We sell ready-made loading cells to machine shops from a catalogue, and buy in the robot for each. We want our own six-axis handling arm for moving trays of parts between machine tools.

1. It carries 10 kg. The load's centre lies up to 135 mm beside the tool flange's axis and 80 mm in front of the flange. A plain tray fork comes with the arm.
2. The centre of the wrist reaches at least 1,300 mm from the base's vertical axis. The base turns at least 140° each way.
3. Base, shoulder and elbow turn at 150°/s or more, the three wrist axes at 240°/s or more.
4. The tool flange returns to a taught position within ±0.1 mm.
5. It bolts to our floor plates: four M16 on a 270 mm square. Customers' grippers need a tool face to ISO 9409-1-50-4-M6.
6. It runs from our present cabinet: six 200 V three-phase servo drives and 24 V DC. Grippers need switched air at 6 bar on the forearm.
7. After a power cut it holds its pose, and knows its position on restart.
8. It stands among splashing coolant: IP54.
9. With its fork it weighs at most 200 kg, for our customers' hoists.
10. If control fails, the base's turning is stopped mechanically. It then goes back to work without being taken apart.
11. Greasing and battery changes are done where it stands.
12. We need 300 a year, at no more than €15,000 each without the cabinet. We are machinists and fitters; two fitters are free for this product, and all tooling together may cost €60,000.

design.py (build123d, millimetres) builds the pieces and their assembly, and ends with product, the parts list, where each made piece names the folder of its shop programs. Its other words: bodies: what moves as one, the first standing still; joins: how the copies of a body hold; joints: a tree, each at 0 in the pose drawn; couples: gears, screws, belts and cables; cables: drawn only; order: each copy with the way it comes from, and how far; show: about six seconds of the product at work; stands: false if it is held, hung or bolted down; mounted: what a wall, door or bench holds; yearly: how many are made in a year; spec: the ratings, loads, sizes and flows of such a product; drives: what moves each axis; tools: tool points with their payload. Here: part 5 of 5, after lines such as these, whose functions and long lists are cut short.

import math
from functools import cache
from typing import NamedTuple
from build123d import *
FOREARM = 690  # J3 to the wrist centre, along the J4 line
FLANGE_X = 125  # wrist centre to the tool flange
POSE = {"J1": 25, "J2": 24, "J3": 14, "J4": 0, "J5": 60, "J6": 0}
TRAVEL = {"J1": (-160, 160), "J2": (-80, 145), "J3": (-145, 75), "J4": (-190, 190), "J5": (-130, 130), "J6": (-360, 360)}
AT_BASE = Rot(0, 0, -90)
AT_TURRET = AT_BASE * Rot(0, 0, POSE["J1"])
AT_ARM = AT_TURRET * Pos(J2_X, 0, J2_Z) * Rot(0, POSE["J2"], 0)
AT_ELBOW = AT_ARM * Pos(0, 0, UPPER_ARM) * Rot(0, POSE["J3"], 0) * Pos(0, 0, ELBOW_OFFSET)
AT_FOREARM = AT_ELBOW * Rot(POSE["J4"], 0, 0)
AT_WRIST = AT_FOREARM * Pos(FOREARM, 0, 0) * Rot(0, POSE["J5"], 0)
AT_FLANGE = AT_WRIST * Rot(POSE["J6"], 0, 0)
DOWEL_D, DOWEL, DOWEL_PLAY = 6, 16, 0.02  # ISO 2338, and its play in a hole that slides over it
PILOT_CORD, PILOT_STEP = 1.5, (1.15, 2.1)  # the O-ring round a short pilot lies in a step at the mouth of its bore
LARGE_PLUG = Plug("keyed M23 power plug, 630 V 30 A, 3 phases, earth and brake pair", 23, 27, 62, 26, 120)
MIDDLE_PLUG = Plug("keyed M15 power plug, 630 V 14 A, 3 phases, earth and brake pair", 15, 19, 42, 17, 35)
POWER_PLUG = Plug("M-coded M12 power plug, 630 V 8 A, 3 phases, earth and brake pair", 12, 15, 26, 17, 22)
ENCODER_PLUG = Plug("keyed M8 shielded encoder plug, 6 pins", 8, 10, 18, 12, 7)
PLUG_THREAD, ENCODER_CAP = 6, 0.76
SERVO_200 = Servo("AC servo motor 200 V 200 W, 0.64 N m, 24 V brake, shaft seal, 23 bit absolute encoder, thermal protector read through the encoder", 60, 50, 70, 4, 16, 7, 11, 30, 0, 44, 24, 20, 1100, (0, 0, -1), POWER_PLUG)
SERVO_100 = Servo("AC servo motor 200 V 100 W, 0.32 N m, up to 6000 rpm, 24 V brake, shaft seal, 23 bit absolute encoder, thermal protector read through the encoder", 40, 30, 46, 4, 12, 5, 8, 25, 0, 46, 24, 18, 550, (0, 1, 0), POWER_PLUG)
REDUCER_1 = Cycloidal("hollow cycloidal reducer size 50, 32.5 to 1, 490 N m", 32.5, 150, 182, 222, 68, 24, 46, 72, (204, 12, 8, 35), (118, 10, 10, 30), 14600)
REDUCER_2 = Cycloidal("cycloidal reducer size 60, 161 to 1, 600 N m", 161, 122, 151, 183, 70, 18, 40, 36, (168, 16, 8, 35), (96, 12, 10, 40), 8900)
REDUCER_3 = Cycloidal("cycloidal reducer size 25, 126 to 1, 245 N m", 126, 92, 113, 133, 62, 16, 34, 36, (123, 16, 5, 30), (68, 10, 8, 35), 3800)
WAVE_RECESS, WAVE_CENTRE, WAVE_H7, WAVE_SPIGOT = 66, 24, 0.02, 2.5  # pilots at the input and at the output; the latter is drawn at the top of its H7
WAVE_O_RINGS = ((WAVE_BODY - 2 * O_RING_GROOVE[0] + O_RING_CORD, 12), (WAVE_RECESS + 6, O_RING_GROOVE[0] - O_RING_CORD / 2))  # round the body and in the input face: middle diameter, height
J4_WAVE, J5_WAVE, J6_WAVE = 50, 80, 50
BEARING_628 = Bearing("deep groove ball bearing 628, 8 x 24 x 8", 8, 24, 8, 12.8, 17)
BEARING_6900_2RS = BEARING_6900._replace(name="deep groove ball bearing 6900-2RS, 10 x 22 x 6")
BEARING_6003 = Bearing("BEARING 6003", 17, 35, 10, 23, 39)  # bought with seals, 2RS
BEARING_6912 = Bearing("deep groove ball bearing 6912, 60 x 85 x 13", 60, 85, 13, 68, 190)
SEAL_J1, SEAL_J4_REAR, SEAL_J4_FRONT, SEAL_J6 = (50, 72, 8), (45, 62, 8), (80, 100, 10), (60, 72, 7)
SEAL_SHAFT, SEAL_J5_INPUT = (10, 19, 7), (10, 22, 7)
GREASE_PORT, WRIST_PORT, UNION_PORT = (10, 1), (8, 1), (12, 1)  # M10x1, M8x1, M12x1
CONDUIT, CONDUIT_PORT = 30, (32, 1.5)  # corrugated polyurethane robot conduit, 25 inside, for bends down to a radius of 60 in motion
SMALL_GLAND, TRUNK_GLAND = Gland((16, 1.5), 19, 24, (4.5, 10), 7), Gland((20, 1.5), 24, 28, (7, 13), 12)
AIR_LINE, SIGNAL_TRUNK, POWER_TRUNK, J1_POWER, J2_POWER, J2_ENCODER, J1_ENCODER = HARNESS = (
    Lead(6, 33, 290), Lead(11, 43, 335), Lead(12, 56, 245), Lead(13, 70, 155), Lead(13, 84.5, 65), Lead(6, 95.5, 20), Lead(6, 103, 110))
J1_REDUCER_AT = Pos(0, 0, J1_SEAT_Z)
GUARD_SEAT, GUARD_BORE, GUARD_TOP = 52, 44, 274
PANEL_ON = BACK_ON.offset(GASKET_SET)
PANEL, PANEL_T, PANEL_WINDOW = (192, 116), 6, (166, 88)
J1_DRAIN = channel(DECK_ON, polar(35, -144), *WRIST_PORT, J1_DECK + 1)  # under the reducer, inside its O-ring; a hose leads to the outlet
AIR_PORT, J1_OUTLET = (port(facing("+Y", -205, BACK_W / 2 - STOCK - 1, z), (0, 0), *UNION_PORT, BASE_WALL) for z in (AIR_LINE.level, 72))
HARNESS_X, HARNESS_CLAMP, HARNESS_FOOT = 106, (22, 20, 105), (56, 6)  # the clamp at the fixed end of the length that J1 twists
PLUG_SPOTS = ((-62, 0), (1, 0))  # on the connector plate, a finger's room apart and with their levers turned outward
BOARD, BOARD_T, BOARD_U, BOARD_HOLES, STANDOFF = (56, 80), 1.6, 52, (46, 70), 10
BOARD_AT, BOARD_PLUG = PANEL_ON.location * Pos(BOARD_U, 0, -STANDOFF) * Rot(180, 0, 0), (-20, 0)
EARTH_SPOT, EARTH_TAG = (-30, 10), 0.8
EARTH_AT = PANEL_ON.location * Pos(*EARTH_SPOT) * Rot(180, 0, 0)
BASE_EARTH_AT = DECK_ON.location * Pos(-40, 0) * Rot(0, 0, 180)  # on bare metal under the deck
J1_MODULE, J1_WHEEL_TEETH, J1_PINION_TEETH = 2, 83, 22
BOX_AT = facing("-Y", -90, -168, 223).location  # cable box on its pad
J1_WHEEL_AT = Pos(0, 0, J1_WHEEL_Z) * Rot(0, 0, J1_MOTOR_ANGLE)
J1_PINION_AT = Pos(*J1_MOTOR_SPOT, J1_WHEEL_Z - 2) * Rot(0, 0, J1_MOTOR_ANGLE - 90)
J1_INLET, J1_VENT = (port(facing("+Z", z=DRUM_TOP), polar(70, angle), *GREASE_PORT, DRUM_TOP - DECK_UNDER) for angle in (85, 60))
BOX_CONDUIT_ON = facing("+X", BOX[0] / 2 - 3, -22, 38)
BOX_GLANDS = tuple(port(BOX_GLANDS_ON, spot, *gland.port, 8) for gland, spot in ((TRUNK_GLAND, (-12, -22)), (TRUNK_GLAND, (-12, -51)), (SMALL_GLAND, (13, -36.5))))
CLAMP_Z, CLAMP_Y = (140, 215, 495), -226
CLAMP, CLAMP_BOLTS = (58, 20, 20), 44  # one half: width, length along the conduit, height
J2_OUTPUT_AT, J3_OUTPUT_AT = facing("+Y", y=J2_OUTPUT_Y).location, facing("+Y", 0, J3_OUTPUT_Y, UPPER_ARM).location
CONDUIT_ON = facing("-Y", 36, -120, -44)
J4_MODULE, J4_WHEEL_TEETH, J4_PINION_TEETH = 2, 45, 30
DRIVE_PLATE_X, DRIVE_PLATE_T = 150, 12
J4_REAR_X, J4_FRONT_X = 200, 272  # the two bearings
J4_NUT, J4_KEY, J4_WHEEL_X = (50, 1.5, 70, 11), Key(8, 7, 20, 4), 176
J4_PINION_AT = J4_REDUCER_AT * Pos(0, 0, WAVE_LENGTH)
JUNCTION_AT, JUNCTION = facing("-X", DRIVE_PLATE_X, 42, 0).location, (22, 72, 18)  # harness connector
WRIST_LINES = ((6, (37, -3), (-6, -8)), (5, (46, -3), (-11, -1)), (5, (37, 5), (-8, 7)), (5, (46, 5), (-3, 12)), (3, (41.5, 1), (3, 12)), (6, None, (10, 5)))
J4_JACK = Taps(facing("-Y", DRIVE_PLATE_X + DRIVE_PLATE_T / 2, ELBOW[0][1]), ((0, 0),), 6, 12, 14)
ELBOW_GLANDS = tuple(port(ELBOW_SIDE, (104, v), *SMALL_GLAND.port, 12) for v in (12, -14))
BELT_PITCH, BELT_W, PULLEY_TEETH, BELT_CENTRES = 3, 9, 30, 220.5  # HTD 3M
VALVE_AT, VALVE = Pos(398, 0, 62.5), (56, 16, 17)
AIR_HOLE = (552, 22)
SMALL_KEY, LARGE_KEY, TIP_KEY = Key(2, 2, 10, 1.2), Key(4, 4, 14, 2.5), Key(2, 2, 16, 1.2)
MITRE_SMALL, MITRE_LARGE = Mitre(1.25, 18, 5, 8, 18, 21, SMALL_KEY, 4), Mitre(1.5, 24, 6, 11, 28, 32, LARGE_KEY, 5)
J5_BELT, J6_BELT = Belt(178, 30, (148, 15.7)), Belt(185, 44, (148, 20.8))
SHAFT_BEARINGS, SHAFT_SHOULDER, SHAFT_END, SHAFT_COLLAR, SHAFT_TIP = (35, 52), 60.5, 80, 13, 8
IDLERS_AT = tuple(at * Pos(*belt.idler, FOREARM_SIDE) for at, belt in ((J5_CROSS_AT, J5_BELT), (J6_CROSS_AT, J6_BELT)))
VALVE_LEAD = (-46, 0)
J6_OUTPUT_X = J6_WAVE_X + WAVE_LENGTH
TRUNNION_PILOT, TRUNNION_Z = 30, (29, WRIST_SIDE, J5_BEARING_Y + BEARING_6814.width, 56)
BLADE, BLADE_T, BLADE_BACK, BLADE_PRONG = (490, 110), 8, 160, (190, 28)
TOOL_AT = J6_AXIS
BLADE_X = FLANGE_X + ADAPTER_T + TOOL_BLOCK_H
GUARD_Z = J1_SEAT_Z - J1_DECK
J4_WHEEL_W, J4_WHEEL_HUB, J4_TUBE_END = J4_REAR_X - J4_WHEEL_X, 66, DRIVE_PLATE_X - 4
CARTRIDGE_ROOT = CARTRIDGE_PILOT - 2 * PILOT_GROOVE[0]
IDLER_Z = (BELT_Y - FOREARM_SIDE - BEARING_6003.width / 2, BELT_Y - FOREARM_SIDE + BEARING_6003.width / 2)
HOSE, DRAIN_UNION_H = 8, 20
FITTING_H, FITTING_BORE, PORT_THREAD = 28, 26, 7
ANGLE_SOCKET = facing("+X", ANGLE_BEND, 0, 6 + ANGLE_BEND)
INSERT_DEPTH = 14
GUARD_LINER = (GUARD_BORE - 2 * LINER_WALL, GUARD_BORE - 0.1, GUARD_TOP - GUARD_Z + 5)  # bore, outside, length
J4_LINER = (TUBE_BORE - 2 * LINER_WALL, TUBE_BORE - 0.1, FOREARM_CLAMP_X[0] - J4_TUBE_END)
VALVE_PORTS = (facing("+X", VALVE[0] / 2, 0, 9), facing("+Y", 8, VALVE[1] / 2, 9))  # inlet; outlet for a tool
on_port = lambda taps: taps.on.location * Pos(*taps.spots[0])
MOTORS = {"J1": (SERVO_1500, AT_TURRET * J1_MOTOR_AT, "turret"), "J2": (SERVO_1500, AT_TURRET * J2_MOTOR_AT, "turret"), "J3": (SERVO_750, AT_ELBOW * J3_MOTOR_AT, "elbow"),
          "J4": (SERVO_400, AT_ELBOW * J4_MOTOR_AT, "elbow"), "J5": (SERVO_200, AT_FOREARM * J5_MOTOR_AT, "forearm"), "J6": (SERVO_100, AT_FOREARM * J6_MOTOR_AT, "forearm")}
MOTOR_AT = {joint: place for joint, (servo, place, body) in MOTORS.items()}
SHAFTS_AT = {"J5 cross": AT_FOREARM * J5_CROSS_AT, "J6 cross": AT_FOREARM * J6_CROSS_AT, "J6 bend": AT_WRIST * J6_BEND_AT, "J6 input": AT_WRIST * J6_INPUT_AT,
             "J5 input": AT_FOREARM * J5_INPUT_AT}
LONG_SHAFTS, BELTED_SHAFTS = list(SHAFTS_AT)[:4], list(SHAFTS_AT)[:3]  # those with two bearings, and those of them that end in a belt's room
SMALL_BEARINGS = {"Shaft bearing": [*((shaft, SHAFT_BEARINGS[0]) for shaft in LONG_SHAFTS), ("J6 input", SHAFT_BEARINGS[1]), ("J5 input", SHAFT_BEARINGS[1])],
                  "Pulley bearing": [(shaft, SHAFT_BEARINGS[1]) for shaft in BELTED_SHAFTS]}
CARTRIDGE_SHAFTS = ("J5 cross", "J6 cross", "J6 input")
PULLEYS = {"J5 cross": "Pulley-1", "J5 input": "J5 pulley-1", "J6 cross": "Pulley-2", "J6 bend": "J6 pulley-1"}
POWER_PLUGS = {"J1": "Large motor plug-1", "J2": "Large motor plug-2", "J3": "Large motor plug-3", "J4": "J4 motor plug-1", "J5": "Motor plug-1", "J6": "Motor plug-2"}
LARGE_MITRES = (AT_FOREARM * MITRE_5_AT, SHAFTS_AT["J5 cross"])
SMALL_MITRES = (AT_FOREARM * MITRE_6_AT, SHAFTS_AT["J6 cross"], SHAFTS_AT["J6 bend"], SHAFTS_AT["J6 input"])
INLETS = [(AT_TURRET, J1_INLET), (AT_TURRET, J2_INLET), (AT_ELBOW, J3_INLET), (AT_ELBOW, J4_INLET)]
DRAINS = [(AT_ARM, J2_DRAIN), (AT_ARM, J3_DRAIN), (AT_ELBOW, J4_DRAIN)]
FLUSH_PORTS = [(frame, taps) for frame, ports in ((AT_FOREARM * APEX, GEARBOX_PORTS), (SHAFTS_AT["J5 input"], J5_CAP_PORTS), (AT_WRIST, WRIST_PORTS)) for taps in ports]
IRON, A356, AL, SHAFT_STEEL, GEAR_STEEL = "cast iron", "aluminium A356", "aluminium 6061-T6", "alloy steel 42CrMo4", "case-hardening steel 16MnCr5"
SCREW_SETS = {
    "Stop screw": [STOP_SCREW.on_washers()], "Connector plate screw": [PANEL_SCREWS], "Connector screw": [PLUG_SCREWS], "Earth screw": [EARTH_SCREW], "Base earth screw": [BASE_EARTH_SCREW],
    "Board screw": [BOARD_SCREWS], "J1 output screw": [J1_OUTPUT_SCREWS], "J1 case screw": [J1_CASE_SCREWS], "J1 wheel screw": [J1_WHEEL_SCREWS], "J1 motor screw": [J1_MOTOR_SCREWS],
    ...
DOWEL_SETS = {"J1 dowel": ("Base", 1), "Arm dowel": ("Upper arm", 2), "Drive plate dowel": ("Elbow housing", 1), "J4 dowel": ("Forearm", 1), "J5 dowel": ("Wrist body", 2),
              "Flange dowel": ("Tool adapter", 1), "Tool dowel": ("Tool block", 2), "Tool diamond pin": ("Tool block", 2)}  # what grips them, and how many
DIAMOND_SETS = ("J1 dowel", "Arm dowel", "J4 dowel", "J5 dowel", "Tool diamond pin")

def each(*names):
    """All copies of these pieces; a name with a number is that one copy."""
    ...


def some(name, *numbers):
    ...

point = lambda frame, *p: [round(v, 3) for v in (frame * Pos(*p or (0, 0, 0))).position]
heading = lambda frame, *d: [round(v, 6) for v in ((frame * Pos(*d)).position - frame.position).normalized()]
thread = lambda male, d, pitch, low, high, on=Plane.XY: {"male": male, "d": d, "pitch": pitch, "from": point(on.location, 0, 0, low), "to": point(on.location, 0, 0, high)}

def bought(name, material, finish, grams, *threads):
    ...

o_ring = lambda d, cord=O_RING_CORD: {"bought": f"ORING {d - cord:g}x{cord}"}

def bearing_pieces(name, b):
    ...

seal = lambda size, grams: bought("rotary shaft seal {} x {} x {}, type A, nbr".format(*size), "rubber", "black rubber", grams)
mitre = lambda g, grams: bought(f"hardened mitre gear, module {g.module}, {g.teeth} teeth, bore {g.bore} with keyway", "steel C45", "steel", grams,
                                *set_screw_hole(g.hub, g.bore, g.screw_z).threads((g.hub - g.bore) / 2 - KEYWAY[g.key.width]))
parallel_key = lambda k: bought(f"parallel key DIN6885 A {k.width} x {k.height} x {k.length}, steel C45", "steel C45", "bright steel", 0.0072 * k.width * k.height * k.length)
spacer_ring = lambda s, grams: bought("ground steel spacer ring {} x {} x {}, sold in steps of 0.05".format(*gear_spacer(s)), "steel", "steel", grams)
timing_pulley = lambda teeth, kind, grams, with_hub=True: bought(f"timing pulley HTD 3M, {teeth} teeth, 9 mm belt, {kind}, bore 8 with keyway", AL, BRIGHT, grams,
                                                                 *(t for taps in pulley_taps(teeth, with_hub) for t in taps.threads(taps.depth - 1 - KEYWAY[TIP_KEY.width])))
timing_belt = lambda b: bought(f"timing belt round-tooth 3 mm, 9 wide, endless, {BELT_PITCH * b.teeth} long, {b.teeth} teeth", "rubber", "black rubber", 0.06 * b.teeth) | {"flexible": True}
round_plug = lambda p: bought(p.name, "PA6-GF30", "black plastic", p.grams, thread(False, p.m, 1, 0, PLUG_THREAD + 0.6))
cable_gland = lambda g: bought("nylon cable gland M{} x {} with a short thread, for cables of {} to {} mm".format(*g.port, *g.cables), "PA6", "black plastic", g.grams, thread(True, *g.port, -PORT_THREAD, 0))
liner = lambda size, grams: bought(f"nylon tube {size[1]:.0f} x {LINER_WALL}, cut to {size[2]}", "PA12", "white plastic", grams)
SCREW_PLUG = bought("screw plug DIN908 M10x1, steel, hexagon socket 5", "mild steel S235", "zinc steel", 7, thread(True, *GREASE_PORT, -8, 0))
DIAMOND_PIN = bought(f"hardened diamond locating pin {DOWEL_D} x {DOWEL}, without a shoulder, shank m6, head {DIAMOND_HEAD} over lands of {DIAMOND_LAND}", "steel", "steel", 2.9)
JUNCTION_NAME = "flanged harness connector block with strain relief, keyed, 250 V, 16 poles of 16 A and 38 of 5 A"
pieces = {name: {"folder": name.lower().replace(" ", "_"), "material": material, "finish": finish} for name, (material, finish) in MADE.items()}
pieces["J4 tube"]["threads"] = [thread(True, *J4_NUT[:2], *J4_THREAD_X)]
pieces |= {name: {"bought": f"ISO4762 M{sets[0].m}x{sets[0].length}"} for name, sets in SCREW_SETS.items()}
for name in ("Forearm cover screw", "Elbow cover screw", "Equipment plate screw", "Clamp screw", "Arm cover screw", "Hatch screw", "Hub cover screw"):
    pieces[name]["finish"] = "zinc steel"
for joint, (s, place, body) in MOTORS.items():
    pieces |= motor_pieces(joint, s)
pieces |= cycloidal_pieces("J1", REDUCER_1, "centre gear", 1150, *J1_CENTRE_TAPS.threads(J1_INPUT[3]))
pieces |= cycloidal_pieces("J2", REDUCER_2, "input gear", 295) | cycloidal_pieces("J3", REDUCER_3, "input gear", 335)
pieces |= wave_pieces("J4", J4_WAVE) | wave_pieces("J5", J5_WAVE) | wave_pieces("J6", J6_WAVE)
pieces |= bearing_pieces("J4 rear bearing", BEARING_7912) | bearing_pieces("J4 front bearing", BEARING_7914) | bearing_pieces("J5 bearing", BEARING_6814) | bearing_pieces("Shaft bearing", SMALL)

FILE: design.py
pieces |= bearing_pieces("J1 gear bearing", BEARING_6912) | bearing_pieces("Idler", BEARING_6003)
pieces |= {name: DIAMOND_PIN if name in DIAMOND_SETS else {"bought": f"ISO2338 {DOWEL_D}x{DOWEL}"} for name in DOWEL_SETS}
pieces |= bearing_pieces("Pulley bearing", BEARING_6900_2RS) | bearing_pieces("J5 pilot bearing", BEARING_628) | {"Wave body O-ring": o_ring(WAVE_O_RINGS[0][0]), "Wave face O-ring": o_ring(WAVE_O_RINGS[1][0])}
PILOTS = {**{f"{joint} motor": MOTORS[joint][0].pilot for joint in MOTORS}, "J5 output": WAVE_CENTRE, "J6 output": WAVE_CENTRE, "Trunnion": TRUNNION_PILOT, "Cartridge": CARTRIDGE_ROOT}
pieces |= {f"{name} O-ring": o_ring(d + PILOT_CORD, PILOT_CORD) for name, d in PILOTS.items()}
pieces |= {
    "J1 seal": seal(SEAL_J1, 37), "J4 rear seal": seal(SEAL_J4_REAR, 24), "J4 front seal": seal(SEAL_J4_FRONT, 60), "J6 seal": seal(SEAL_J6, 18),
    "Shaft seal": seal(SEAL_SHAFT, 3), "J5 input seal": seal(SEAL_J5_INPUT, 4),
    "Gear room O-ring": bought("O-ring 144 x 2, nbr", "rubber NBR", "black rubber", 1.8),
    "J2 output washer": {"bought": "ISO7089 M10"}, "J3 output washer": {"bought": "ISO7089 M8"}, "J5 output washer": {"bought": "ISO7089 M5"},
    "J5 end washer": bought("large washer ISO7093 M4, 4.3 x 12 x 1", "steel", "zinc steel", 0.8), "Stop washer": bought("large washer ISO7093 M6, 6.4 x 18 x 1.6", "steel", "zinc steel", 2.8),
    "Large mitre gear": mitre(MITRE_LARGE, 77), "Small mitre gear": mitre(MITRE_SMALL, 21),
    "Large mitre set screw": {"bought": "ISO4026 M4x5"}, "Small mitre set screw": {"bought": "ISO4026 M4x4"}, "Pulley set screw": {"bought": "ISO4026 M4x5"},
    "J1 pinion set screw": {"bought": "ISO4026 M5x6"}, "J4 jack screw": {"bought": "ISO4026 M6x6", "finish": "zinc steel"},
    "J4 key": parallel_key(J4_KEY), "Large mitre key": parallel_key(LARGE_KEY), "Small mitre key": parallel_key(SMALL_KEY), "J5 wave key": parallel_key(SMALL_KEY), "Shaft key": parallel_key(TIP_KEY),
    "J5 pulley key": parallel_key(SMALL_KEY),
    "J5 gear spacer": spacer_ring(SERVO_200, 6.6), "J6 gear spacer": spacer_ring(SERVO_100, 5.8),
    "Pulley": timing_pulley(PULLEY_TEETH, "two flanges", 24), "J5 pulley": timing_pulley(J5_BELT.driven, "no hub or flanges", 17, with_hub=False), "J6 pulley": timing_pulley(J6_BELT.driven, "no flanges", 46),
    "Belt": timing_belt(J5_BELT), "J6 belt": timing_belt(J6_BELT),
    "Circlip": bought("shaft circlip DIN 471 10 x 1, groove 9.6 x 1.1", "spring steel", "blackened spring steel", 0.4),
    "J4 lock nut": bought("self-locking slotted shaft nut KM10, M50 x 1.5", "steel", "steel", 145, thread(False, *J4_NUT[:2], 0, J4_NUT[3])),
    "Large motor plug": round_plug(LARGE_PLUG), "J4 motor plug": round_plug(MIDDLE_PLUG), "Motor plug": round_plug(POWER_PLUG), "Encoder plug": round_plug(ENCODER_PLUG),
    "Grease nipple": bought("cone grease nipple, M10 x 1", "zinc steel", "zinc steel", 6, thread(True, *GREASE_PORT, -5.5, 0)),
    "Drain plug": SCREW_PLUG, "Vent plug": SCREW_PLUG,

    "Wrist grease plug": bought("taper screw plug DIN906 M8x1, steel, hexagon socket 4", "mild steel S235", "zinc steel", 2.5, thread(True, *WRIST_PORT, -8, 0)),
    "Drain union": bought("push-in grease union M8 x 1 for 8 mm tube, straight", "brass", "nickel", 10, thread(True, *WRIST_PORT, -8, 0)),
    "Grease outlet": bought("push-in bulkhead union M12 x 1 for 8 mm tube, with screw cap", "brass", "nickel", 26, thread(True, *UNION_PORT, -8, 0)),
    "Cable gland": cable_gland(SMALL_GLAND), "Trunk gland": cable_gland(TRUNK_GLAND),
    "Conduit fitting": bought("swivelling conduit fitting M32 x 1.5 for 30 mm corrugated conduit, with strain relief", "PA6", "#e6e8e8 plastic", 22, thread(True, *CONDUIT_PORT, -PORT_THREAD, 0)),
    "Angled conduit fitting": bought("swivelling 90 degree conduit fitting M32 x 1.5 for 30 mm corrugated conduit", "PA6", "black plastic", 44, thread(True, *CONDUIT_PORT, -PORT_THREAD, 0)),
    "Power connector": bought("keyed modular bulkhead connector size 10 B with gasket and lever, 400 V, 6 poles of 40 A, 8 of 16 A, 8 of 10 A and earth", "aluminium A380", "grey paint", 260),
    "Signal connector": bought("keyed bulkhead connector size 10 B with gasket and lever, 42 poles, shielded, 250 V 10 A", "aluminium A380", "grey paint", 230),
    "Air inlet": bought("push-in bulkhead union M12 x 1 for 6 mm tube, 10 bar", "brass", "nickel", 20, thread(True, *UNION_PORT, -8, 0)),
    "Earth terminal": bought("crimp ring terminal M5, 1.5-2.5 mm2", "copper", "tin", 1.5),
    "Standoff": bought("brass board pillar M3, 10 long, with a 6 mm stud", "brass", "brass", 2.2, thread(True, 3, 0.5, -6, 0), thread(False, 3, 0.5, STANDOFF, STANDOFF - 6)),
    "Harness junction": bought(JUNCTION_NAME, "PBT-GF30", "black plastic", 45), "Junction clamp": bought(JUNCTION_NAME, "PBT-GF30", "black plastic", 6),
    "Harness clamp": bought("stacking cable clamp on a foot, with rubber inserts for 7 cables of 6 to 13 mm", "PA6-GF30", "black plastic", 54),
    "Forearm cable clamp": bought("rubber cable entry plug for a 36 mm bore, slit and pierced for 6 cables", "rubber NBR", "black rubber", 13),
    "Guard liner": liner(GUARD_LINER, 29), "J4 liner": liner(J4_LINER, 19),
    "Tool valve": bought("miniature pneumatic solenoid valve 3/2, M5, 24 V DC 1 W, closed at rest", AL, "dark grey paint", 40, *(thread(False, 5, 0.8, 0, -5, on) for on in VALVE_PORTS)),
    "Air fitting": bought("push-in pneumatic fitting M5, 6 mm tube, straight, 10 bar", "brass", "#5b8fe0 plastic", 9, thread(True, 5, 0.8, -4, 0)),
    "Cable entry": bought("ribbed rubber cable entry plug for a 72 mm bore, slit and pierced for 7 cables of 6 to 13 mm", "rubber NBR", "black rubber", 46),
    "Lead grommet": bought("rubber grommet for an 11 mm hole, 3 mm bore, 7 mm wall", "rubber NBR", "black rubber", 1.6),
    "Tube grommet": bought("rubber grommet for an 11 mm hole, 6 mm bore, 7 mm wall", "rubber NBR", "black rubber", 1.3)}


def bearing_rings(shaft, side):
    return [f"{name} {side} ring-{k + 1}" for name, places in SMALL_BEARINGS.items() for k, (on, z) in enumerate(places) if on == shaft]


SHAFT_COPY = {"J5 cross": "J5 cross shaft-1", "J6 cross": "Bevel shaft-1", "J6 bend": "Bevel shaft-2", "J6 input": "Bevel shaft-3", "J5 input": "J5 input shaft-1"}
SHAFT_HOUSING = {"J5 cross": "Bearing cartridge-1", "J6 cross": "Bearing cartridge-2", "J6 bend": "Trunnion-1", "J6 input": "Bearing cartridge-3", "J5 input": "J5 cap-1"}
SHAFT_GEAR = {"J5 cross": ("Large", 2), "J6 cross": ("Small", 2), "J6 bend": ("Small", 3), "J6 input": ("Small", 4)}
mitre_of = lambda size, k: [f"{size} mitre key-{k}", f"{size} mitre gear-{k}", f"{size} mitre set screw-{k}"]
pulley_of = lambda shaft: [PULLEYS[shaft], *some("Pulley set screw", 2 * (k := list(PULLEYS).index(shaft)) + 1, 2 * k + 2)] if shaft in PULLEYS else []
key_of = lambda shaft: f"Shaft key-{LONG_SHAFTS.index(shaft) + 1}" if shaft in LONG_SHAFTS else "J5 pulley key-1"
seal_of = lambda shaft: f"Shaft seal-{LONG_SHAFTS.index(shaft) + 1}" if shaft in LONG_SHAFTS else "J5 input seal-1"
o_ring_of = lambda shaft: [f"Cartridge O-ring-{CARTRIDGE_SHAFTS.index(shaft) + 1}"] if shaft in CARTRIDGE_SHAFTS else []
circlip_of = lambda shaft: f"Circlip-{list(SHAFTS_AT).index(shaft) + 1}"
on_shaft = lambda shaft: [SHAFT_COPY[shaft], circlip_of(shaft), key_of(shaft), *bearing_rings(shaft, "inner"), *pulley_of(shaft), *(mitre_of(*SHAFT_GEAR[shaft]) if shaft in SHAFT_GEAR else [])]
round_shaft = lambda *shafts: [copy for shaft in shafts for copy in (SHAFT_HOUSING[shaft], *bearing_rings(shaft, "outer"), seal_of(shaft), *o_ring_of(shaft))]
plugs_of = lambda joint: [POWER_PLUGS[joint], f"Encoder plug-{joint[1]}"]
motor_of = lambda joint: each(f"{joint} motor stator", f"{joint} brake", f"{joint} encoder", f"{joint} motor screw", *plugs_of(joint))
wave_rings = lambda joint: [f"Wave {where} O-ring-{int(joint[1]) - 3}" for where in ("body", "face")]

bodies = {
    "base": each("Base", "Guard tube", "Stop pin", "Stop washer", "Stop screw", "Connector plate", "Connector plate screw", "Power connector", "Signal connector", "Connector screw", "Air inlet", "Connector gasket",
                 *some("Earth terminal", 1, 2), "Earth screw", "Base earth screw", "Standoff", "Battery board", "Board screw", "J1 reducer carrier", "J1 output O-ring", "J1 output screw",
                 "J1 dowel", "Guard liner", "Harness clamp", "Harness clamp screw", "Drain union", "Grease outlet", "Base gasket", "Base cover", "Base cover screw"),
    "turret": each("Turret", "J1 reducer case", "J1 case O-ring", "J1 case screw", "J1 seal", "Cable box", "Cable box screw", "J2 reducer case", "J2 case O-ring", "J2 case screw", "Angled conduit fitting",
                   "Cable entry", "Box gasket", "J1 motor O-ring", "J2 motor O-ring", "Cable gland-1", "Trunk gland", *motor_of("J1"), *motor_of("J2"), *some("Grease nipple", 1, 2),
                   "Vent plug", "J1 gear bearing outer ring", "Stop hatch", "Hatch screw"),
    "upper arm": each("Upper arm", "J2 reducer carrier", "J2 output O-ring", "J2 output screw", "Arm cover", "Arm cover screw", "Conduit clamp", "Clamp screw", "J3 reducer carrier",
                      "J3 output O-ring", "J3 output screw", "J2 output washer", "J3 output washer", "Arm dowel", *some("Drain plug", 1, 2), "J2 hub cover", "J3 hub cover", "Hub cover screw"),
    "elbow": each("Elbow housing", "J3 reducer case", "J3 case O-ring", "J3 case screw", "Elbow cover", "Elbow cover screw", "Equipment plate", "Equipment plate screw", "J4 drive plate",
                  "Drive plate screw", "J4 rear seal", "J4 front seal", "Harness junction", "Junction screw", "J4 motor adapter", "J4 circular spline", "J4 reducer screw", "Conduit fitting",
                  "Elbow gasket", "J3 motor O-ring", "J4 motor O-ring", "Gear room O-ring", *wave_rings("J4"), "Drive plate dowel", "J4 jack screw", "Junction clamp",
                  "J4 rear bearing outer ring", "J4 front bearing outer ring", *some("Cable gland", 2, 3), *motor_of("J3"), *motor_of("J4"), *some("Grease nipple", 3, 4), "Drain plug-3"),
    "forearm": each("Forearm", "J4 tube", "J4 key", "J4 wheel", "J4 lock nut", "J4 rear bearing inner ring", "J4 front bearing inner ring", "J4 tube screw", "Forearm cover", "Cover gasket",
                    "Forearm cover screw", "Wrist gearbox", "Gearbox holder", "Gearbox screw", "Holder screw", "Cartridge screw", "Belt", "J6 belt", "Tool valve", "Valve screw", "Air fitting",
                    "Lead grommet", "Tube grommet", *wave_rings("J5"), "J5 circular spline", "J5 reducer screw", "J5 bearing outer ring",
                    "J4 spacer", "J4 liner", "Forearm cable clamp", "J4 dowel", "Idler eccentric", "Idler inner ring", "Idler screw", *some("Wrist grease plug", 1, 2, 3, 4),
                    *motor_of("J5"), *motor_of("J6"), "J5 motor O-ring", "J6 motor O-ring", *round_shaft("J5 cross", "J6 cross", "J5 input")),
    "wrist": each("Wrist body", "J5 flexspline", "J5 output screw", "Trunnion screw", "J5 bearing inner ring", "J6 cartridge screw", "J6 circular spline", "Nose ring", "Nose screw", "J6 seal",
                  "J5 pilot bearing outer ring", "J5 output O-ring", "Trunnion O-ring", *wave_rings("J6"), *round_shaft("J6 bend", "J6 input"),
                  "J5 dowel", "J5 output washer", *some("Wrist grease plug", 5, 6, 7, 8)),
    "flange": each("Tool flange", "J6 flexspline", "J6 output O-ring", "Flange screw", "Flange dowel", "Tool adapter", "Adapter screw", "Tool block", "Tool dowel", "Tool diamond pin", "Tool blade", "Blade screw"),
    "J1 centre gear": each("J1 reducer centre gear", "J1 wheel", "J1 wheel screw", "J1 gear bearing inner ring"),
    "J1 rotor": each("J1 motor rotor", "J1 pinion", "J1 pinion set screw"),
    "J2 rotor": each("J2 motor rotor", "J2 reducer input gear", "J2 end screw"),
    "J3 rotor": each("J3 motor rotor", "J3 reducer input gear", "J3 end screw"),
    "J4 pinion": each("J4 flexspline", "J4 pinion", "J4 pinion screw"),
    "J4 rotor": each("J4 motor rotor", "J4 wave generator", "J4 end screw"),
    "J5 input": each(*on_shaft("J5 input"), "J5 wave generator", "J5 wave key", "J5 pilot bearing inner ring", "J5 end washer", "J5 end screw"),
    "J5 cross": on_shaft("J5 cross"),
    "J5 rotor": each("J5 motor rotor", "J5 gear spacer", *mitre_of("Large", 1)),
    "J6 input": each(*on_shaft("J6 input"), "J6 wave generator", "J6 end screw"),
    "J6 bend": on_shaft("J6 bend"),
    "J6 cross": on_shaft("J6 cross"),
    "J6 rotor": each("J6 motor rotor", "J6 gear spacer", *mitre_of("Small", 1)),
    "J5 idler": ["Idler outer ring-1"],
    "J6 idler": ["Idler outer ring-2"]}

# The outer rings that don't float are transition fits, put in with a press; they are drawn at the tight end
pressed = [("Guard tube", "Base"), ("J1 seal", "Turret"), ("J4 rear seal", "J4 drive plate"), ("J4 front seal", "Elbow housing"), ("J6 seal", "Nose ring"),
           ("J4 rear bearing outer ring", "Elbow housing"), ("J4 front bearing outer ring", "Elbow housing"),
           ("J1 gear bearing inner ring", "J1 reducer centre gear"), ("J5 bearing inner ring", "Trunnion"), ("J4 wheel", "J4 tube"), ("J4 pinion", "J4 flexspline"),
           ("Cable entry", "Turret"), ("Lead grommet", "Forearm"), ("Tube grommet", "Forearm"), ("Forearm cable clamp", "J4 tube"), *((seal_of(shaft), SHAFT_HOUSING[shaft]) for shaft in SHAFTS_AT),
           *((copy, piece) for name, (piece, count) in DOWEL_SETS.items() for copy in each(name)),
           *((copy, seats[shaft]) for side, seats in (("inner", SHAFT_COPY), ("outer", SHAFT_HOUSING)) for shaft in SHAFTS_AT for copy in bearing_rings(shaft, side))]
# The J5 pilot bearing and the idlers' bearings are push fits, set in retaining compound; the liners are bonded with epoxy
bonded = [("J5 pilot bearing outer ring", "J5 flexspline"), *zip(each("Idler inner ring"), each("Idler eccentric")), ("Guard liner", "Guard tube"), ("J4 liner", "J4 tube")]


def hinge(name, on, moves, frame, axis=(0, 0, 1)):
    travel = {"range": [end - POSE[name] for end in TRAVEL[name]]} if name in TRAVEL else {}
    return {"name": name, "type": "hinge", "on": on, "moves": moves, "at": point(frame), "axis": heading(frame, *axis)} | travel


X, Y, Z = (1, 0, 0), (0, 1, 0), (0, 0, 1)
# The ranges are the controller's. J1's stop lies beyond them, so it isn't listed as a stop
joints = [
    hinge("J1", "base", "turret", AT_TURRET * J1_REDUCER_AT * Pos(0, 0, 30)), hinge("J2", "turret", "upper arm", AT_ARM * J2_OUTPUT_AT * Pos(0, 0, 30)),
    hinge("J3", "upper arm", "elbow", AT_ARM * J3_OUTPUT_AT * Pos(0, 0, 30)), hinge("J4", "elbow", "forearm", AT_FOREARM * Pos(J4_FRONT_X, 0, 0), X),
    hinge("J5", "forearm", "wrist", AT_WRIST, Y), hinge("J6", "wrist", "flange", AT_FLANGE * Pos(J6_OUTPUT_X, 0, 0), X),
    hinge("J1 centre gear", "turret", "J1 centre gear", AT_TURRET * J1_WHEEL_AT), hinge("J4 pinion", "elbow", "J4 pinion", AT_ELBOW * J4_PINION_AT),
    *(hinge(f"{joint} rotor", body, f"{joint} rotor", place) for joint, (s, place, body) in MOTORS.items()),
    *(hinge(shaft, "wrist" if shaft in ("J6 bend", "J6 input") else "forearm", shaft, place * Pos(0, 0, SHAFT_BEARINGS[1])) for shaft, place in SHAFTS_AT.items()),
    *(hinge(idler, "forearm", idler, AT_FOREARM * place * Pos(0, 0, sum(IDLER_Z) / 2)) for idler, place in zip(("J5 idler", "J6 idler"), IDLERS_AT))]


def couple(follows, drive, ratio, first, second, **more):
    return {"follows": follows, "drive": drive, "between": each(first, second)} | ({"ratio": ratio} if ratio else {}) | more


couples = [
    couple("J1 centre gear", "J1", REDUCER_1.ratio, "J1 reducer centre gear", "J1 reducer carrier", unit=True),
    couple("J1 rotor", "J1 centre gear", J1_WHEEL_TEETH / J1_PINION_TEETH, "J1 pinion", "J1 wheel"),
    couple("J2 rotor", "J2", -REDUCER_2.ratio, "J2 reducer input gear", "J2 reducer carrier", unit=True),
    couple("J3 rotor", "J3", REDUCER_3.ratio, "J3 reducer input gear", "J3 reducer carrier", unit=True),
    couple("J4 pinion", "J4", -J4_WHEEL_TEETH / J4_PINION_TEETH, "J4 pinion", "J4 wheel"),
    couple("J4 rotor", "J4 pinion", -J4_WAVE, "J4 wave generator", "J4 flexspline", unit=True),
    couple("J5 input", "J5", -J5_WAVE, "J5 wave generator", "J5 flexspline", unit=True),
    couple("J5 cross", "J5 input", None, "Pulley-1", "J5 pulley", belt="Belt-1"),
    couple("J5 idler", "J5 cross", None, "Idler outer ring-1", "Pulley-1", belt="Belt-1", crossed=True),
    couple("J5 rotor", "J5 cross", 1, "Large mitre gear-1", "Large mitre gear-2"),
    couple("J6 input", "J6", -J6_WAVE, "J6 wave generator", "J6 flexspline", unit=True),
    couple("J6 bend", "J6 input", -1, "Small mitre gear-3", "Small mitre gear-4"),
    couple("J6 cross", "J6 bend", None, "Pulley-2", "J6 pulley", belt="J6 belt-1"),
    couple("J6 idler", "J6 cross", None, "Idler outer ring-2", "Pulley-2", belt="J6 belt-1", crossed=True),
    couple("J6 rotor", "J6 cross", 1, "Small mitre gear-1", "Small mitre gear-2")]
# Motor torque x ratio x efficiency, or the reducer's limit if that is less: J1 4.77 x 122.6 x 0.8, J2 4.77 x 161 x 0.8, J3 2.39 x 126 x 0.8, J4 1.27 x 75 x 0.7,
# J5 0.64 x 80 x 0.69, J6 0.32 x 73.3 x 0.69, with 0.01 N m for each lip seal. The motors give three times that for speeding up, and turn 3600 to 5900 times a minute at full speed.
RATINGS = {"J1": (465, 1225, 200), "J2": (600, 1500, 174), "J3": (240, 612, 200), "J4": (37, 84, 392), "J5": (34, 74, 272), "J6": (16, 48, 480)}  # N m rated and peak, degrees a second
drives = [{"joint": joint, "by": each(f"{joint} motor stator", f"{joint} motor rotor"), "rated": rated, "peak": peak, "speed": speed, "brake": True} | ({"with": "J5"} if joint == "J6" else {})
          for joint, (rated, peak, speed) in RATINGS.items()]


def put(names, frame=None, way=Z, travel=120):
    """A step of the order: the copies come from that way of that frame."""
    copies = [name for n in ([names] if isinstance(names, str) else names) for name in ([n] if n[0] == "@" else each(n))]
    return {"put": copies} | ({"from": heading(frame, *way), "travel": travel} if frame is not None else {})


def drive_in(name, frame, which=None):
    """Screws go in along their own axes."""
    sets = SCREW_SETS[name]
    numbers = iter(each(name))
    steps = [put([next(numbers) for spot in s.spots], frame * s.on.location, Z, s.length + 2) for s in sets]
    return steps[0] if which is None else steps[which]


group = lambda name, *steps: {"group": name, "steps": list(steps)}
sprung_on = lambda name: {"put": each(name), "in_place": "opened"}  # a circlip is spread with pliers, an O-ring stretched over its seat
NX, NY, NZ = (-1, 0, 0), (0, -1, 0), (0, 0, -1)
whole_motor = lambda joint: [f"{joint} motor stator", f"{joint} motor rotor", f"{joint} brake", f"{joint} encoder"]
whole_wave = lambda joint: [f"{joint} circular spline", f"{joint} flexspline", f"{joint} wave generator"]
whole_bearing = lambda name: [f"{name} inner ring", f"{name} outer ring"]
plug_in = lambda joint: put(plugs_of(joint), MOTOR_AT[joint], MOTORS[joint][0].lead, PLUG_THREAD + 1)
screw_in = lambda copy, frame, taps: put(copy, frame * taps.on.location, Z, 20)
nipple_in = lambda joint: screw_in(f"Grease nipple-{joint[1]}", *INLETS[int(joint[1]) - 1])
drain_in = lambda joint: screw_in(f"Drain plug-{int(joint[1]) - 1}", *DRAINS[int(joint[1]) - 2])
flush_plugs = lambda *numbers: [screw_in(f"Wrist grease plug-{k}", *FLUSH_PORTS[k - 1]) for k in numbers]


def reducer_steps(joint, gear):
    """The input gears of J2 and J3 are sold with their reducers, so they are put with them; the fitter screws them to the motors' shafts, and they come out with the motors"""
    return [put([f"{joint} reducer case", f"{joint} reducer carrier", f"{joint} reducer {gear}"]), sprung_on(f"{joint} case O-ring"), sprung_on(f"{joint} output O-ring")]


def mitre_steps(frame, size, k):
    key, gear, screw = mitre_of(size, k)
    return [put(key, frame, X, 10), put(gear, frame, NZ, 30), put(screw, frame, X, 20)]


def shaft_groups(shaft):
    """A wrist shaft in its housing, with its seal, bearings, circlip, keys, gear and pulley. A thin sleeve over key seat and groove guards the seal's lip as they meet.
    The first bearing is pressed onto the bare shaft by its inner ring, then with the shaft into the housing by its outer ring; the second goes in under a ram
    that bears on both rings, with shaft and housing on a stepped anvil. So the balls carry none of the force."""
    frame, (first, *second) = SHAFTS_AT[shaft], zip(bearing_rings(shaft, "inner"), bearing_rings(shaft, "outer"))
    spindle = group(f"{shaft} spindle", put(SHAFT_COPY[shaft]), put(first, frame, Z, 50))
    steps = [put(SHAFT_HOUSING[shaft]), *map(sprung_on, o_ring_of(shaft)), *[put(seal_of(shaft), frame, NZ, 30)] * (shaft in LONG_SHAFTS)]
    steps += [put(f"@{shaft} spindle", frame, NZ, 60), *(put(pair, frame, Z, 30) for pair in second), sprung_on(circlip_of(shaft))]
    steps += [put(whole_bearing("J5 bearing"), frame, NZ, 50)] if shaft == "J6 bend" else []
    steps += mitre_steps(frame, *SHAFT_GEAR[shaft]) if shaft in SHAFT_GEAR else [put(seal_of(shaft), frame, Z, 25), put("J5 wave key", frame, X, 10), *flush_plugs(3, 4)]
    return spindle, group(shaft, *steps, put(key_of(shaft), frame, X, 10), *(put(copy, frame, way, 25) for copy, way in zip(pulley_of(shaft), (Z, X, Y))))


order = [
    # the base stands on its anchor holes in a fixture that turns it over, until its cover is on; the turret comes down on its eyebolts
    put("Base"), screw_in("Drain union", AT_BASE, J1_DRAIN), put("Guard tube", AT_BASE, NZ, 300), put("Guard liner", AT_BASE, Z, 160), put("J1 dowel", AT_BASE, Z, 20),
    put("Stop pin", AT_BASE), put("Stop washer", AT_BASE, Z, 70), drive_in("Stop screw", AT_BASE), put("Earth terminal-2", AT_BASE, NZ, 140), drive_in("Base earth screw", AT_BASE),
    screw_in("Grease outlet", AT_BASE, J1_OUTLET), screw_in("Air inlet", AT_BASE, AIR_PORT),
    group("J1 reducer", *reducer_steps("J1", "centre gear"), put("J1 wheel", AT_TURRET), drive_in("J1 wheel screw", AT_TURRET), put(whole_bearing("J1 gear bearing"), AT_TURRET, Z, 30)),
    group("J1 motor", put(whole_motor("J1")), sprung_on("J1 motor O-ring"), put("J1 pinion", AT_TURRET, NZ), put("J1 pinion set screw", AT_TURRET * J1_PINION_AT, X, 20)),
    group("turret", put("Turret"), put("@J1 reducer", AT_TURRET, NZ, 150), drive_in("J1 case screw", AT_TURRET), put("J1 seal", AT_TURRET, Z, 30)),
    put("@turret", AT_BASE, Z, 200), drive_in("J1 output screw", AT_BASE), put("Cable entry", AT_TURRET, Z, 20),
    put("Harness clamp", AT_BASE, NZ, 140), drive_in("Harness clamp screw", AT_BASE), put("Base gasket", AT_BASE, NZ, 20), put("Base cover", AT_BASE, NZ, 20), drive_in("Base cover screw", AT_BASE),
    put("@J1 motor", AT_TURRET), drive_in("J1 motor screw", AT_TURRET), nipple_in("J1"), screw_in("Vent plug", AT_TURRET, J1_VENT), put("Stop hatch", AT_TURRET, Y, 20), drive_in("Hatch screw", AT_TURRET),
    group("J2 reducer", *reducer_steps("J2", "input gear")),
    put("@J2 reducer", AT_TURRET, NY), drive_in("J2 case screw", AT_TURRET), nipple_in("J2"),
    put("J2 motor O-ring", AT_TURRET, Y, 10), put(whole_motor("J2"), AT_TURRET, Y), drive_in("J2 motor screw", AT_TURRET), drive_in("J2 end screw", AT_TURRET),
    group("upper arm", put("Upper arm"), put("Arm dowel", AT_ARM, Y, 20), drain_in("J2"), drain_in("J3"), put("Arm cover", AT_ARM, Y, 40), drive_in("Arm cover screw", AT_ARM)),
    put("@upper arm", AT_ARM, NY), put("J2 output washer", AT_ARM, NY, 60), drive_in("J2 output screw", AT_ARM),

    group("J3 reducer", *reducer_steps("J3", "input gear")),
    group("elbow", put("Elbow housing"), put("@J3 reducer", AT_ELBOW, NY, 150), drive_in("J3 case screw", AT_ELBOW), nipple_in("J3"), nipple_in("J4"), drain_in("J4"),
          put("J3 motor O-ring", AT_ELBOW, Y, 10), put(whole_motor("J3"), AT_ELBOW, Y), drive_in("J3 motor screw", AT_ELBOW), drive_in("J3 end screw", AT_ELBOW),
          put("Drive plate dowel", AT_ELBOW, NX, 90), put(whole_bearing("J4 front bearing"), AT_ELBOW, X, 50), put("J4 front seal", AT_ELBOW, X, 30),
          put("Equipment plate", AT_ELBOW, Z, 30), drive_in("Equipment plate screw", AT_ELBOW)),
    put("@elbow", AT_ELBOW, Y, 100), put("J3 output washer", AT_ARM, NY, 60), drive_in("J3 output screw", AT_ARM),

    *(built for shaft in SHAFTS_AT for built in shaft_groups(shaft)),
    *(group(f"{joint} wave unit", put(whole_wave(joint)), *map(sprung_on, wave_rings(joint))) for joint in ("J5", "J6")),
    group("wrist", put("Wrist body"), put("J5 dowel", AT_WRIST, Y, 20), *flush_plugs(5, 6, 7, 8),
          put("Trunnion O-ring", AT_WRIST, NY, 10), put("@J6 input", AT_WRIST, X, 80), drive_in("J6 cartridge screw", AT_WRIST),
          put("@J6 wave unit", AT_WRIST, X, 40), drive_in("J6 end screw", AT_WRIST), put("J6 output O-ring", AT_WRIST, X, 10),
          put("Nose ring", AT_WRIST, X, 40), drive_in("Nose screw", AT_WRIST), put("J6 seal", AT_WRIST, X, 20), put("Tool flange", AT_WRIST, X, 40), drive_in("Flange screw", AT_FLANGE)),
    group("J5 reducer", put("@J5 input"), put("@J5 wave unit", AT_FOREARM, NY, 40), put(whole_bearing("J5 pilot bearing"), AT_FOREARM, NY, 20),
          put("J5 end washer", AT_FOREARM, NY, 10), drive_in("J5 end screw", AT_FOREARM), put("J5 output O-ring", AT_FOREARM, NY, 10)),
    group("J5 motor", put(whole_motor("J5")), sprung_on("J5 motor O-ring"), put("J5 gear spacer", LARGE_MITRES[0], NZ, 30), *mitre_steps(LARGE_MITRES[0], "Large", 1)),
    group("J6 motor", put(whole_motor("J6")), sprung_on("J6 motor O-ring"), put("J6 gear spacer", SMALL_MITRES[0], NZ, 30), *mitre_steps(SMALL_MITRES[0], "Small", 1)),
    group("wrist drive", put("Wrist gearbox"), put("@J5 motor", AT_FOREARM, NX, 50), drive_in("J5 motor screw", AT_FOREARM), put("@J6 motor", AT_FOREARM, X, 50), drive_in("J6 motor screw", AT_FOREARM),
          put("@J5 cross", AT_FOREARM, Y, 50), drive_in("Cartridge screw", AT_FOREARM, 0), put("@J6 cross", AT_FOREARM, NY, 70), drive_in("Cartridge screw", AT_FOREARM, 1),
          put("Gearbox holder", AT_FOREARM, NY, 40), drive_in("Gearbox screw", AT_FOREARM), put(POWER_PLUGS["J5"], AT_FOREARM, NX, 60), plug_in("J6"), *flush_plugs(1, 2)),
    *(group(idler, put(f"Idler eccentric-{k}"), put(some("Idler inner ring", k) + some("Idler outer ring", k), AT_FOREARM, way, 20)) for idler, k, way in (("J5 idler", 1, NY), ("J6 idler", 2, Y))),
    group("forearm", put("Forearm"), put("J4 dowel", AT_FOREARM, NX, 30), put("J4 tube", AT_FOREARM, NX, 40), drive_in("J4 tube screw", AT_FOREARM), put("J4 key", AT_FOREARM, Y, 20),
          put("@wrist", AT_FOREARM, X, 150), put("@J5 reducer", AT_FOREARM, Y, 60), drive_in("J5 reducer screw", AT_FOREARM), put("J5 output washer", AT_WRIST, NY, 50), drive_in("J5 output screw", AT_WRIST),
          put("@J6 bend", AT_FOREARM, NY, 70), drive_in("Trunnion screw", AT_WRIST), put("@wrist drive", AT_FOREARM, NY, 160), drive_in("Holder screw", AT_FOREARM),
          {"put": ["Belt-1"], "in_place": "wound"}, {"put": ["J6 belt-1"], "in_place": "wound"},
          put("@J5 idler", AT_FOREARM, Y, 30), drive_in("Idler screw", AT_FOREARM, 0), put("@J6 idler", AT_FOREARM, NY, 30), drive_in("Idler screw", AT_FOREARM, 1),
          put(["Lead grommet", "Tube grommet"], AT_FOREARM, Z, 20), put("Tool valve", AT_FOREARM, Z, 30), drive_in("Valve screw", AT_FOREARM), put("Air fitting-1", AT_FOREARM, X, 10), put("Air fitting-2", AT_FOREARM, Y, 10)),
    put("@forearm", AT_ELBOW, X, 170), put("J4 spacer", AT_ELBOW, NX, 190), put(whole_bearing("J4 rear bearing"), AT_ELBOW, NX, 150), put("J4 wheel", AT_ELBOW, NX), put("J4 lock nut", AT_ELBOW, NX),
    # The pinion is pressed in while the flexspline's cup is still empty and takes an anvil; the end screw later goes through the pinion's bore
    group("J4 wave unit", put(["J4 circular spline", "J4 flexspline"]), put("J4 pinion", AT_ELBOW, X, 40), drive_in("J4 pinion screw", AT_ELBOW),
          put("J4 wave generator", AT_ELBOW, NX, 40), *map(sprung_on, wave_rings("J4"))),
    group("J4 motor", put(whole_motor("J4")), sprung_on("J4 motor O-ring"), put("J4 motor adapter", AT_ELBOW, X, 40), drive_in("J4 motor screw", AT_ELBOW), put("@J4 wave unit", AT_ELBOW, X, 40),
          put("J4 end screw", AT_ELBOW, X, 60)),
    group("J4 drive", put("J4 drive plate"), put("J4 rear seal", AT_ELBOW, NX, 30), put("@J4 motor", AT_ELBOW, NX, 60), put("J4 reducer screw", AT_ELBOW, NX, 150),
          put(["Harness junction", "Junction clamp"], AT_ELBOW, NX, 30), drive_in("Junction screw", AT_ELBOW), put("Gear room O-ring", AT_ELBOW, X, 50)),
    put("@J4 drive", AT_ELBOW, NX), screw_in("J4 jack screw", AT_ELBOW, J4_JACK), drive_in("Drive plate screw", AT_ELBOW), put(some("Cable gland", 2, 3), AT_ELBOW, Y, 20),

    *(plug_in(joint) for joint in ("J1", "J2", "J3", "J4")),
    {"put": ["Encoder plug-5"], "path": [point(Rot(*AT_FOREARM.orientation), *move) for move in ((-PLUG_THREAD - 1.5, 0, 0), (0, 28, -6), (-FOREARM / 2, 0, 0))]},  # comes through the J4 tube on its cable; screwed on through the window
    put("Forearm cable clamp", AT_ELBOW, NX, 200), put("J4 liner", AT_ELBOW, NX, 200),
    group("connector plate", put("Connector plate"), put(["Power connector", "Signal connector"], AT_BASE, NX, 30), drive_in("Connector screw", AT_BASE),
          put("Earth terminal-1", AT_BASE, X, 20), drive_in("Earth screw", AT_BASE), put("Standoff", AT_BASE, X, 20), put("Battery board", AT_BASE, X, 30), drive_in("Board screw", AT_BASE)),
    put("Connector gasket", AT_BASE, NX, 20), put("@connector plate", AT_BASE, NX, 60), drive_in("Connector plate screw", AT_BASE),
    group("cable box", put("Cable box"), put(["Trunk gland", "Cable gland-1"], AT_TURRET, Z, 20), put("Angled conduit fitting", AT_TURRET, X, 20)),
    put("Box gasket", AT_TURRET, NY, 20), put("@cable box", AT_TURRET, NY, 40), drive_in("Cable box screw", AT_TURRET),
    put("Elbow gasket", AT_ELBOW, NX), put("Elbow cover", AT_ELBOW, NX), drive_in("Elbow cover screw", AT_ELBOW), put("Conduit fitting", AT_ELBOW, NY, 20),
    *(step for k, joint in enumerate(("J2", "J3")) for step in (put(f"{joint} hub cover", AT_ARM, NY, 30), drive_in("Hub cover screw", AT_ARM, k))),
    put(some("Conduit clamp", 1, 3, 5), AT_ARM, NY, 40), put(some("Conduit clamp", 2, 4, 6), AT_ARM, NY, 40), *(drive_in("Clamp screw", AT_ARM, k) for k in range(3)),
    *(step for k, way in enumerate((Y, NY)) for step in (put(f"Cover gasket-{k + 1}", AT_FOREARM, way, 40), put(f"Forearm cover-{k + 1}", AT_FOREARM, way, 40), drive_in("Forearm cover screw", AT_FOREARM, k))),
    group("adapter", put("Tool adapter"), put("Flange dowel", AT_FLANGE, NX, 20)),
    group("tool block", put("Tool block"), put(["Tool dowel-1", "Tool diamond pin-1"], AT_FLANGE, NX, 20), put(["Tool dowel-2", "Tool diamond pin-2"], AT_FLANGE, X, 20)),
    put("@adapter", AT_FLANGE, X, 30), drive_in("Adapter screw", AT_FLANGE), put("@tool block", AT_FLANGE, X, 30), put("Tool blade", AT_FLANGE, X, 30), drive_in("Blade screw", AT_FLANGE)]

FRAMES = {"base": AT_BASE, "turret": AT_TURRET, "upper arm": AT_ARM, "elbow": AT_ELBOW, "forearm": AT_FOREARM}
BEND = 3.8  # radius of the cables' bends, in diameters


def cable(d, finish, *runs):
    """A cable along runs (body, corner, corner, ...), with every corner rounded; it hangs free between one run and the next."""
    through = []
    for body, *corner_points in runs:
        path = [Vector(p) for p in corner_points]
        ways = [(b - a).normalized() for a, b in zip(path, path[1:])]
        stations = [(path[0], ways[0])]
        for corner, before, after in zip(path[1:], ways, ways[1:]):
            half = math.radians(before.get_angle(after)) / 2
            back, crown = BEND * d * math.tan(half), (after - before).normalized() * BEND * d * (1 / math.cos(half) - 1)
            stations += [(corner - before * back, before), *[(corner + crown, before + after)] * (half > 0.4), (corner + after * back, after)]
        stations.append((path[-1], ways[-1]))
        through += [[body, point(FRAMES[body], *at), heading(FRAMES[body], *way)] for k, (at, way) in enumerate(stations) if k + 1 == len(stations) or (at - stations[k + 1][0]).length > d / 2]
    return {"d": d, "finish": finish, "through": through}


def into(joint, plug, straight):
    """The last corner of a cable and its end in a motor's plug."""
    s, place, body = MOTORS[joint]
    return [point(FRAMES[body].inverse() * place * s.socket(plug).location, 0, 0, plug.length + along) for along in (straight, 0)]


def round_the_base(line):
    """Along the base's wall to the harness clamp, and on in a loose spiral up into the guard tube. The bow before the clamp lets the connector plate come out by 80 mm
    when the cells are changed; the 450 mm from the clamp to the turret's cable entry take J1's twist."""
    z, spot = line.level, line.spot
    turn = max(100, spot[1] + 2 * BEND * line.d)
    return (-60, -100, z), (40, -122, z), (HARNESS_X, -52, z), (HARNESS_X, turn, z), (spot[0], turn, z), (*spot, z), (*spot, GUARD_Z + 12)


def up_the_guard(connector, line, pole, *onward):
    """From a connector's insert, at that height, to the turret."""
    y = PLUG_SPOTS[connector][0]
    return cable(line.d, SHEATH, ("base", (INSERT_X, y, pole), ((-150, -210)[connector], y, line.level), *round_the_base(line)), ("turret", (*line.spot, GUARD_TOP - 10), *onward))


def into_the_box(gland, line, height, y, z):
    """Over the drum, through a gland and across the cable box into the conduit."""
    u, v, top = point(BOX_AT * on_port(BOX_GLANDS[gland]))
    x, y0, z0 = point(BOX_AT * BOX_CONDUIT_ON.location)
    return (*line.spot, height), (u, v, height), (u, v, z0 + z), (x, y0 + y, z0 + z)


def out_of_the_conduit(x, z, y):
    x0, y0, z0 = CONDUIT_ON.origin
    return (x0 + x, y0 - 8, z0 + z), (x0 + x, y, z0 + z)


def to_j3(gland, d, plug, out, straight):
    x, y, z = point(on_port(ELBOW_GLANDS[gland]))
    return cable(d, SHEATH, ("elbow", (JUNCTION_X, 36, z), (x, 36, z), (x, out, z), *into("J3", plug, straight)))


def to_the_wrist(line, loop, *onward):
    """From the junction's clamp, round a loop and through the lined J4 tube to the forearm's clamp: 370 mm that take J4's twist."""
    d, row, spot = WRIST_LINES[line]
    return cable(d, SHEATH, ("elbow", (JUNCTION_X, *row), (loop[0], *row), (loop[0], row[0] - 62, loop[1]), (J4_TUBE_END - 14, *spot), (J4_TUBE_END + 10, *spot)),
                 ("forearm", (J4_FRONT_X - 12, *spot), (J4_FRONT_X + 14, *spot), *onward))


SHEATH, AIR_TUBE, EARTH_LEAD, JUNCTION_X = "black rubber", "#dfe4e8 plastic", "#b8c020 plastic", DRIVE_PLATE_X - JUNCTION[2]
INSERT_X = PANEL_ON.origin.X - PANEL_T + INSERT_DEPTH
# The conduit has 500 free at the shoulder, between ends at most 393 apart, and bends of 90 or more over J2's whole range. It has 420 free at the elbow, where its bends
# stay at about 70 or more over J3's whole range: above the 60 that it is made for
SHOULDER_LOOP = (("turret", (-41, -181, 392), (0.03, 0.28, 0.96)), ("turret", (-13, -173, 468), (0.61, -0.13, 0.78)), ("upper arm", (-79, -220, 24), (0.87, -0.43, 0.24)),
                 ("upper arm", (-22, -242, 65), (0.59, -0.14, 0.8)))
ELBOW_LOOP = (("upper arm", (0, -272, 567), (0.03, -0.72, 0.7)), ("elbow", (41, -329, -126), (0.44, -0.07, 0.9)), ("elbow", (64, -312, -76), (0.3, 0.61, 0.73)),
              ("elbow", (71, -263, -46), (-0.09, 0.96, 0.25)))
along_loop = lambda loop: [[body, point(FRAMES[body], *at), heading(FRAMES[body], *way)] for body, at, way in loop]
cables = [
    up_the_guard(0, J1_POWER, 70, (*J1_POWER.spot, 320), (-35, -18, 472), (*into("J1", LARGE_PLUG, 80)[0][:2], 472), *into("J1", LARGE_PLUG, 80)),
    up_the_guard(1, J1_ENCODER, 92, (*J1_ENCODER.spot, 385), *into("J1", ENCODER_PLUG, 32)),
    up_the_guard(0, J2_POWER, 84.5, (*J2_POWER.spot, 333), *into("J2", LARGE_PLUG, 46)),
    up_the_guard(1, J2_ENCODER, 84, (*J2_ENCODER.spot, 306), *into("J2", ENCODER_PLUG, 100)),
    # the power trunk, the signal trunk and the air tube run on unbroken inside the conduit; they are drawn up to its ends
    up_the_guard(0, POWER_TRUNK, 56, *into_the_box(0, POWER_TRUNK, 350, 5.5, -2)),
    up_the_guard(1, SIGNAL_TRUNK, 48, *into_the_box(1, SIGNAL_TRUNK, 366, -6, -2)),
    cable(AIR_LINE.d, AIR_TUBE, ("base", point(on_port(AIR_PORT), 0, 0, -18), (AIR_PORT.on.origin.X, -45, AIR_LINE.level), *round_the_base(AIR_LINE)),
          ("turret", (*AIR_LINE.spot, GUARD_TOP - 10), *into_the_box(2, AIR_LINE, 325, 0, 7.5))),
    cable(HOSE, AIR_TUBE, ("base", *(point(on_port(J1_DRAIN), 0, 0, along) for along in (6, GUARD_Z - J1_OUTLET.on.origin.Z)), *(point(on_port(J1_OUTLET), 0, 0, along) for along in (-60, -4)))),
    {"d": CONDUIT, "finish": "#26282c plastic", "through": [
        *(["turret", point(AT_TURRET * BOX_AT * BOX_CONDUIT_ON.location * ANGLE_SOCKET.location, 0, 0, along), heading(AT_TURRET, *Z)] for along in (2, 20)), *along_loop(SHOULDER_LOOP),
        *(["upper arm", point(AT_ARM, 0, CLAMP_Y - CLAMP[2], z + end * CLAMP[1]), heading(AT_ARM, *Z)] for z in CLAMP_Z for end in (-0.5, 0.5)), *along_loop(ELBOW_LOOP),
        ["elbow", point(AT_ELBOW * CONDUIT_ON.location, 0, 0, FITTING_H), heading(AT_ELBOW, *Y)], ["elbow", point(AT_ELBOW * CONDUIT_ON.location, 0, 0, 8), heading(AT_ELBOW, *Y)]]},

    cable(POWER_TRUNK.d, SHEATH, ("elbow", *out_of_the_conduit(5.7, -2, -45), (42, 37.5, -29.5), (JUNCTION_X, 37.5, -29.5))),
    cable(SIGNAL_TRUNK.d, SHEATH, ("elbow", *out_of_the_conduit(-6.3, -2, -50), (28, 47, -21.5), (JUNCTION_X, 47, -21.5))),
    to_j3(0, 7, LARGE_PLUG, 132, 50), to_j3(1, 6, ENCODER_PLUG, 149, 83),
    cable(7, SHEATH, ("elbow", (JUNCTION_X, 37, 30), (108, 37, 30), *into("J4", MIDDLE_PLUG, 50))),
    cable(6, SHEATH, ("elbow", (JUNCTION_X, 47, 28.3), *into("J4", ENCODER_PLUG, 101))),
    to_the_wrist(0, (48, -8), *into("J5", POWER_PLUG, 12)),
    to_the_wrist(1, (34, -1), *into("J5", ENCODER_PLUG, 5.5)),
    to_the_wrist(2, (48, 7), (338, -20, 27), (366, -28, 50.5), *into("J6", POWER_PLUG, 19)),
    to_the_wrist(3, (34, 12), (338, -10, 32), (365, -20.7, 40), *into("J6", ENCODER_PLUG, 19)),
    to_the_wrist(4, (38, 20), (334, 0, 30), point(VALVE_AT, *VALVE_LEAD, -30), point(VALVE_AT, *VALVE_LEAD, 12), point(VALVE_AT, -VALVE[0] / 2, 0, 12)),
    cable(6, AIR_TUBE, ("elbow", *out_of_the_conduit(-0.5, 7, -40), (48, -4, -22), (125, 5, -11), (J4_TUBE_END + 10, 5, -11)),
          ("forearm", *((J4_FRONT_X + along, *WRIST_LINES[5][2]) for along in (-12, 14)), (338, 24, 20), (368, AIR_HOLE[1], 42), (505, AIR_HOLE[1], 42), (*AIR_HOLE, 26), (*AIR_HOLE, 90), (495, 6, 88),
           point(VALVE_AT * VALVE_PORTS[0].location, 0, 0, 34), point(VALVE_AT * VALVE_PORTS[0].location, 0, 0, 4))),
    cable(3, EARTH_LEAD, ("base", *(point(EARTH_AT * Rot(0, 0, 90), along, 0, 2.65) for along in (20, 35)), (-226, EARTH_SPOT[0], 108), (-226, -73, 110), (-226, -73, 86), (INSERT_X, -73, 86))),
    cable(3, EARTH_LEAD, ("base", *(point(BASE_EARTH_AT, along, 0, 2.65) for along in (20, 26)), (-96, -6, 112), (-90, -35, 112), (-50, -60, 112), (-50, -105, 112), (-85, -98, 112), (-120, -66, 110), (-205, -51, 100), (-235, -51, 86), (INSERT_X, -51, 86))),
    cable(3, SHEATH, ("base", point(BOARD_AT, *BOARD_PLUG, BOARD_T + 7), point(BOARD_AT, *BOARD_PLUG, 24), (-226, 10, 76), (INSERT_X, 10, 76)))]

product = {
    "name": "Six-axis handling robot arm, 10 kg",
    "yearly": 300,
    "pieces": pieces,
    "bodies": bodies,
    "joins": [[*each(*pair), how] for how, pairs in (("press", pressed), ("glue", bonded)) for pair in pairs],
    "joints": joints,
    "couples": couples,
    "drives": drives,
    "tools": [{"on": "Tool flange-1", "at": point(AT_FLANGE, FLANGE_X, 0, 0), "payload_kg": 10}],
    # Supply, all from the cabinet through the two connectors on the base:
    #   200 V three-phase from one servo drive an axis, behind the cabinet's breaker; amperes rated and peak, wire, poles of the power connector, of the junction, and plug:
    #     J1 and J2 9 and 26, 2.5 mm2, 40 A, none, M23 of 30 A;  J3 4.8 and 14, 1 mm2, 16 A, 16 A, M23 of 30 A;  J4 2.8 and 8.5, 0.75 mm2, 16 A, 16 A, M15 of 14 A;
    #     J5 1.6 and 5, J6 1 and 3, 0.5 mm2, 10 A, 16 A, M12 of 8 A. One pole a phase: 18 of the power connector's 22.
    #   24 V, 2.6 A, fused, from the cabinet's brake contactor through one relay an axis, so that each brake can be released alone, to a pair in each motor cable;
    #     24 V, 0.05 A, from a cabinet output to the tool valve
    #   5 V, 0.9 A, from the drives' encoder ports, with the serial pair in each encoder cable, which also carries the state of the motor's thermal protector to its drive;
    #     3.6 V from the fused cells on the battery board keeps the encoders' counts while that is off
    #   signal connector, 41 of 42 poles: encoders 6 x 4, their shields 6, brakes 6 and a return, valve 2, and 2 at which the battery lead joins the encoder cables
    #   junction, 54 poles: phases 12 and earths 4 on the large ones; encoders 4 x 6, shields 4, brakes 4 x 2 and valve 2 on the small ones
    #   earth from the power connector to the connector plate and to the base, and in each motor cable to its frame, whose bare seat earths turret, elbow and forearm
    #   air at 6 bar from the inlet to the valve; its outlet fitting is free for a gripper's hose, since the fork takes no air
    # J1 and J2 have their own cables from the base; J3 to J6 and the valve hang on a power trunk and a signal trunk, which part at the junction in the elbow.
    # Both twisting lengths are loose, greased robot cores in a sleeve. A trunk is changed by pushing its crimp contacts out of the inserts; they pass glands and conduit.
    # The stop buttons, on cabinet and pendant, take torque from all six drives and the supply from the brakes, on two channels.
    "cables": cables,
    "order": order,
    "show": [{"move": {"J1": 35, "J2": 14, "J3": -6, "J5": -16}, "seconds": 1.2},
             {"move": {"J2": -20, "J3": -22, "J5": 34}, "seconds": 1},
             {"move": {"J1": -130, "J6": 165}, "seconds": 1.8},
             {"move": {"J2": 10, "J3": -40, "J4": 70, "J5": -10, "J6": 90}, "seconds": 1.2},
             {"move": {"J1": 0, "J2": 0, "J3": 0, "J4": 0, "J5": 0, "J6": 0}, "seconds": 1.8}],
    "stands": False,
    "mounted": ["Base-1"],
    "spec": {"grams": 174000, "volts": 200, "ip": 54, "mates": [["Tool flange-1", "PCD 50"], ["Base-1", "holes 270"]],
             "loads": [{"on": "Tool blade-1", "newtons": 100, "way": [0, 0, -1], "at": point(AT_FLANGE * TOOL_AT, BLADE[0] - BLADE_BACK - BLADE_PRONG[0] - 5, 0, BLADE_X)}]}}
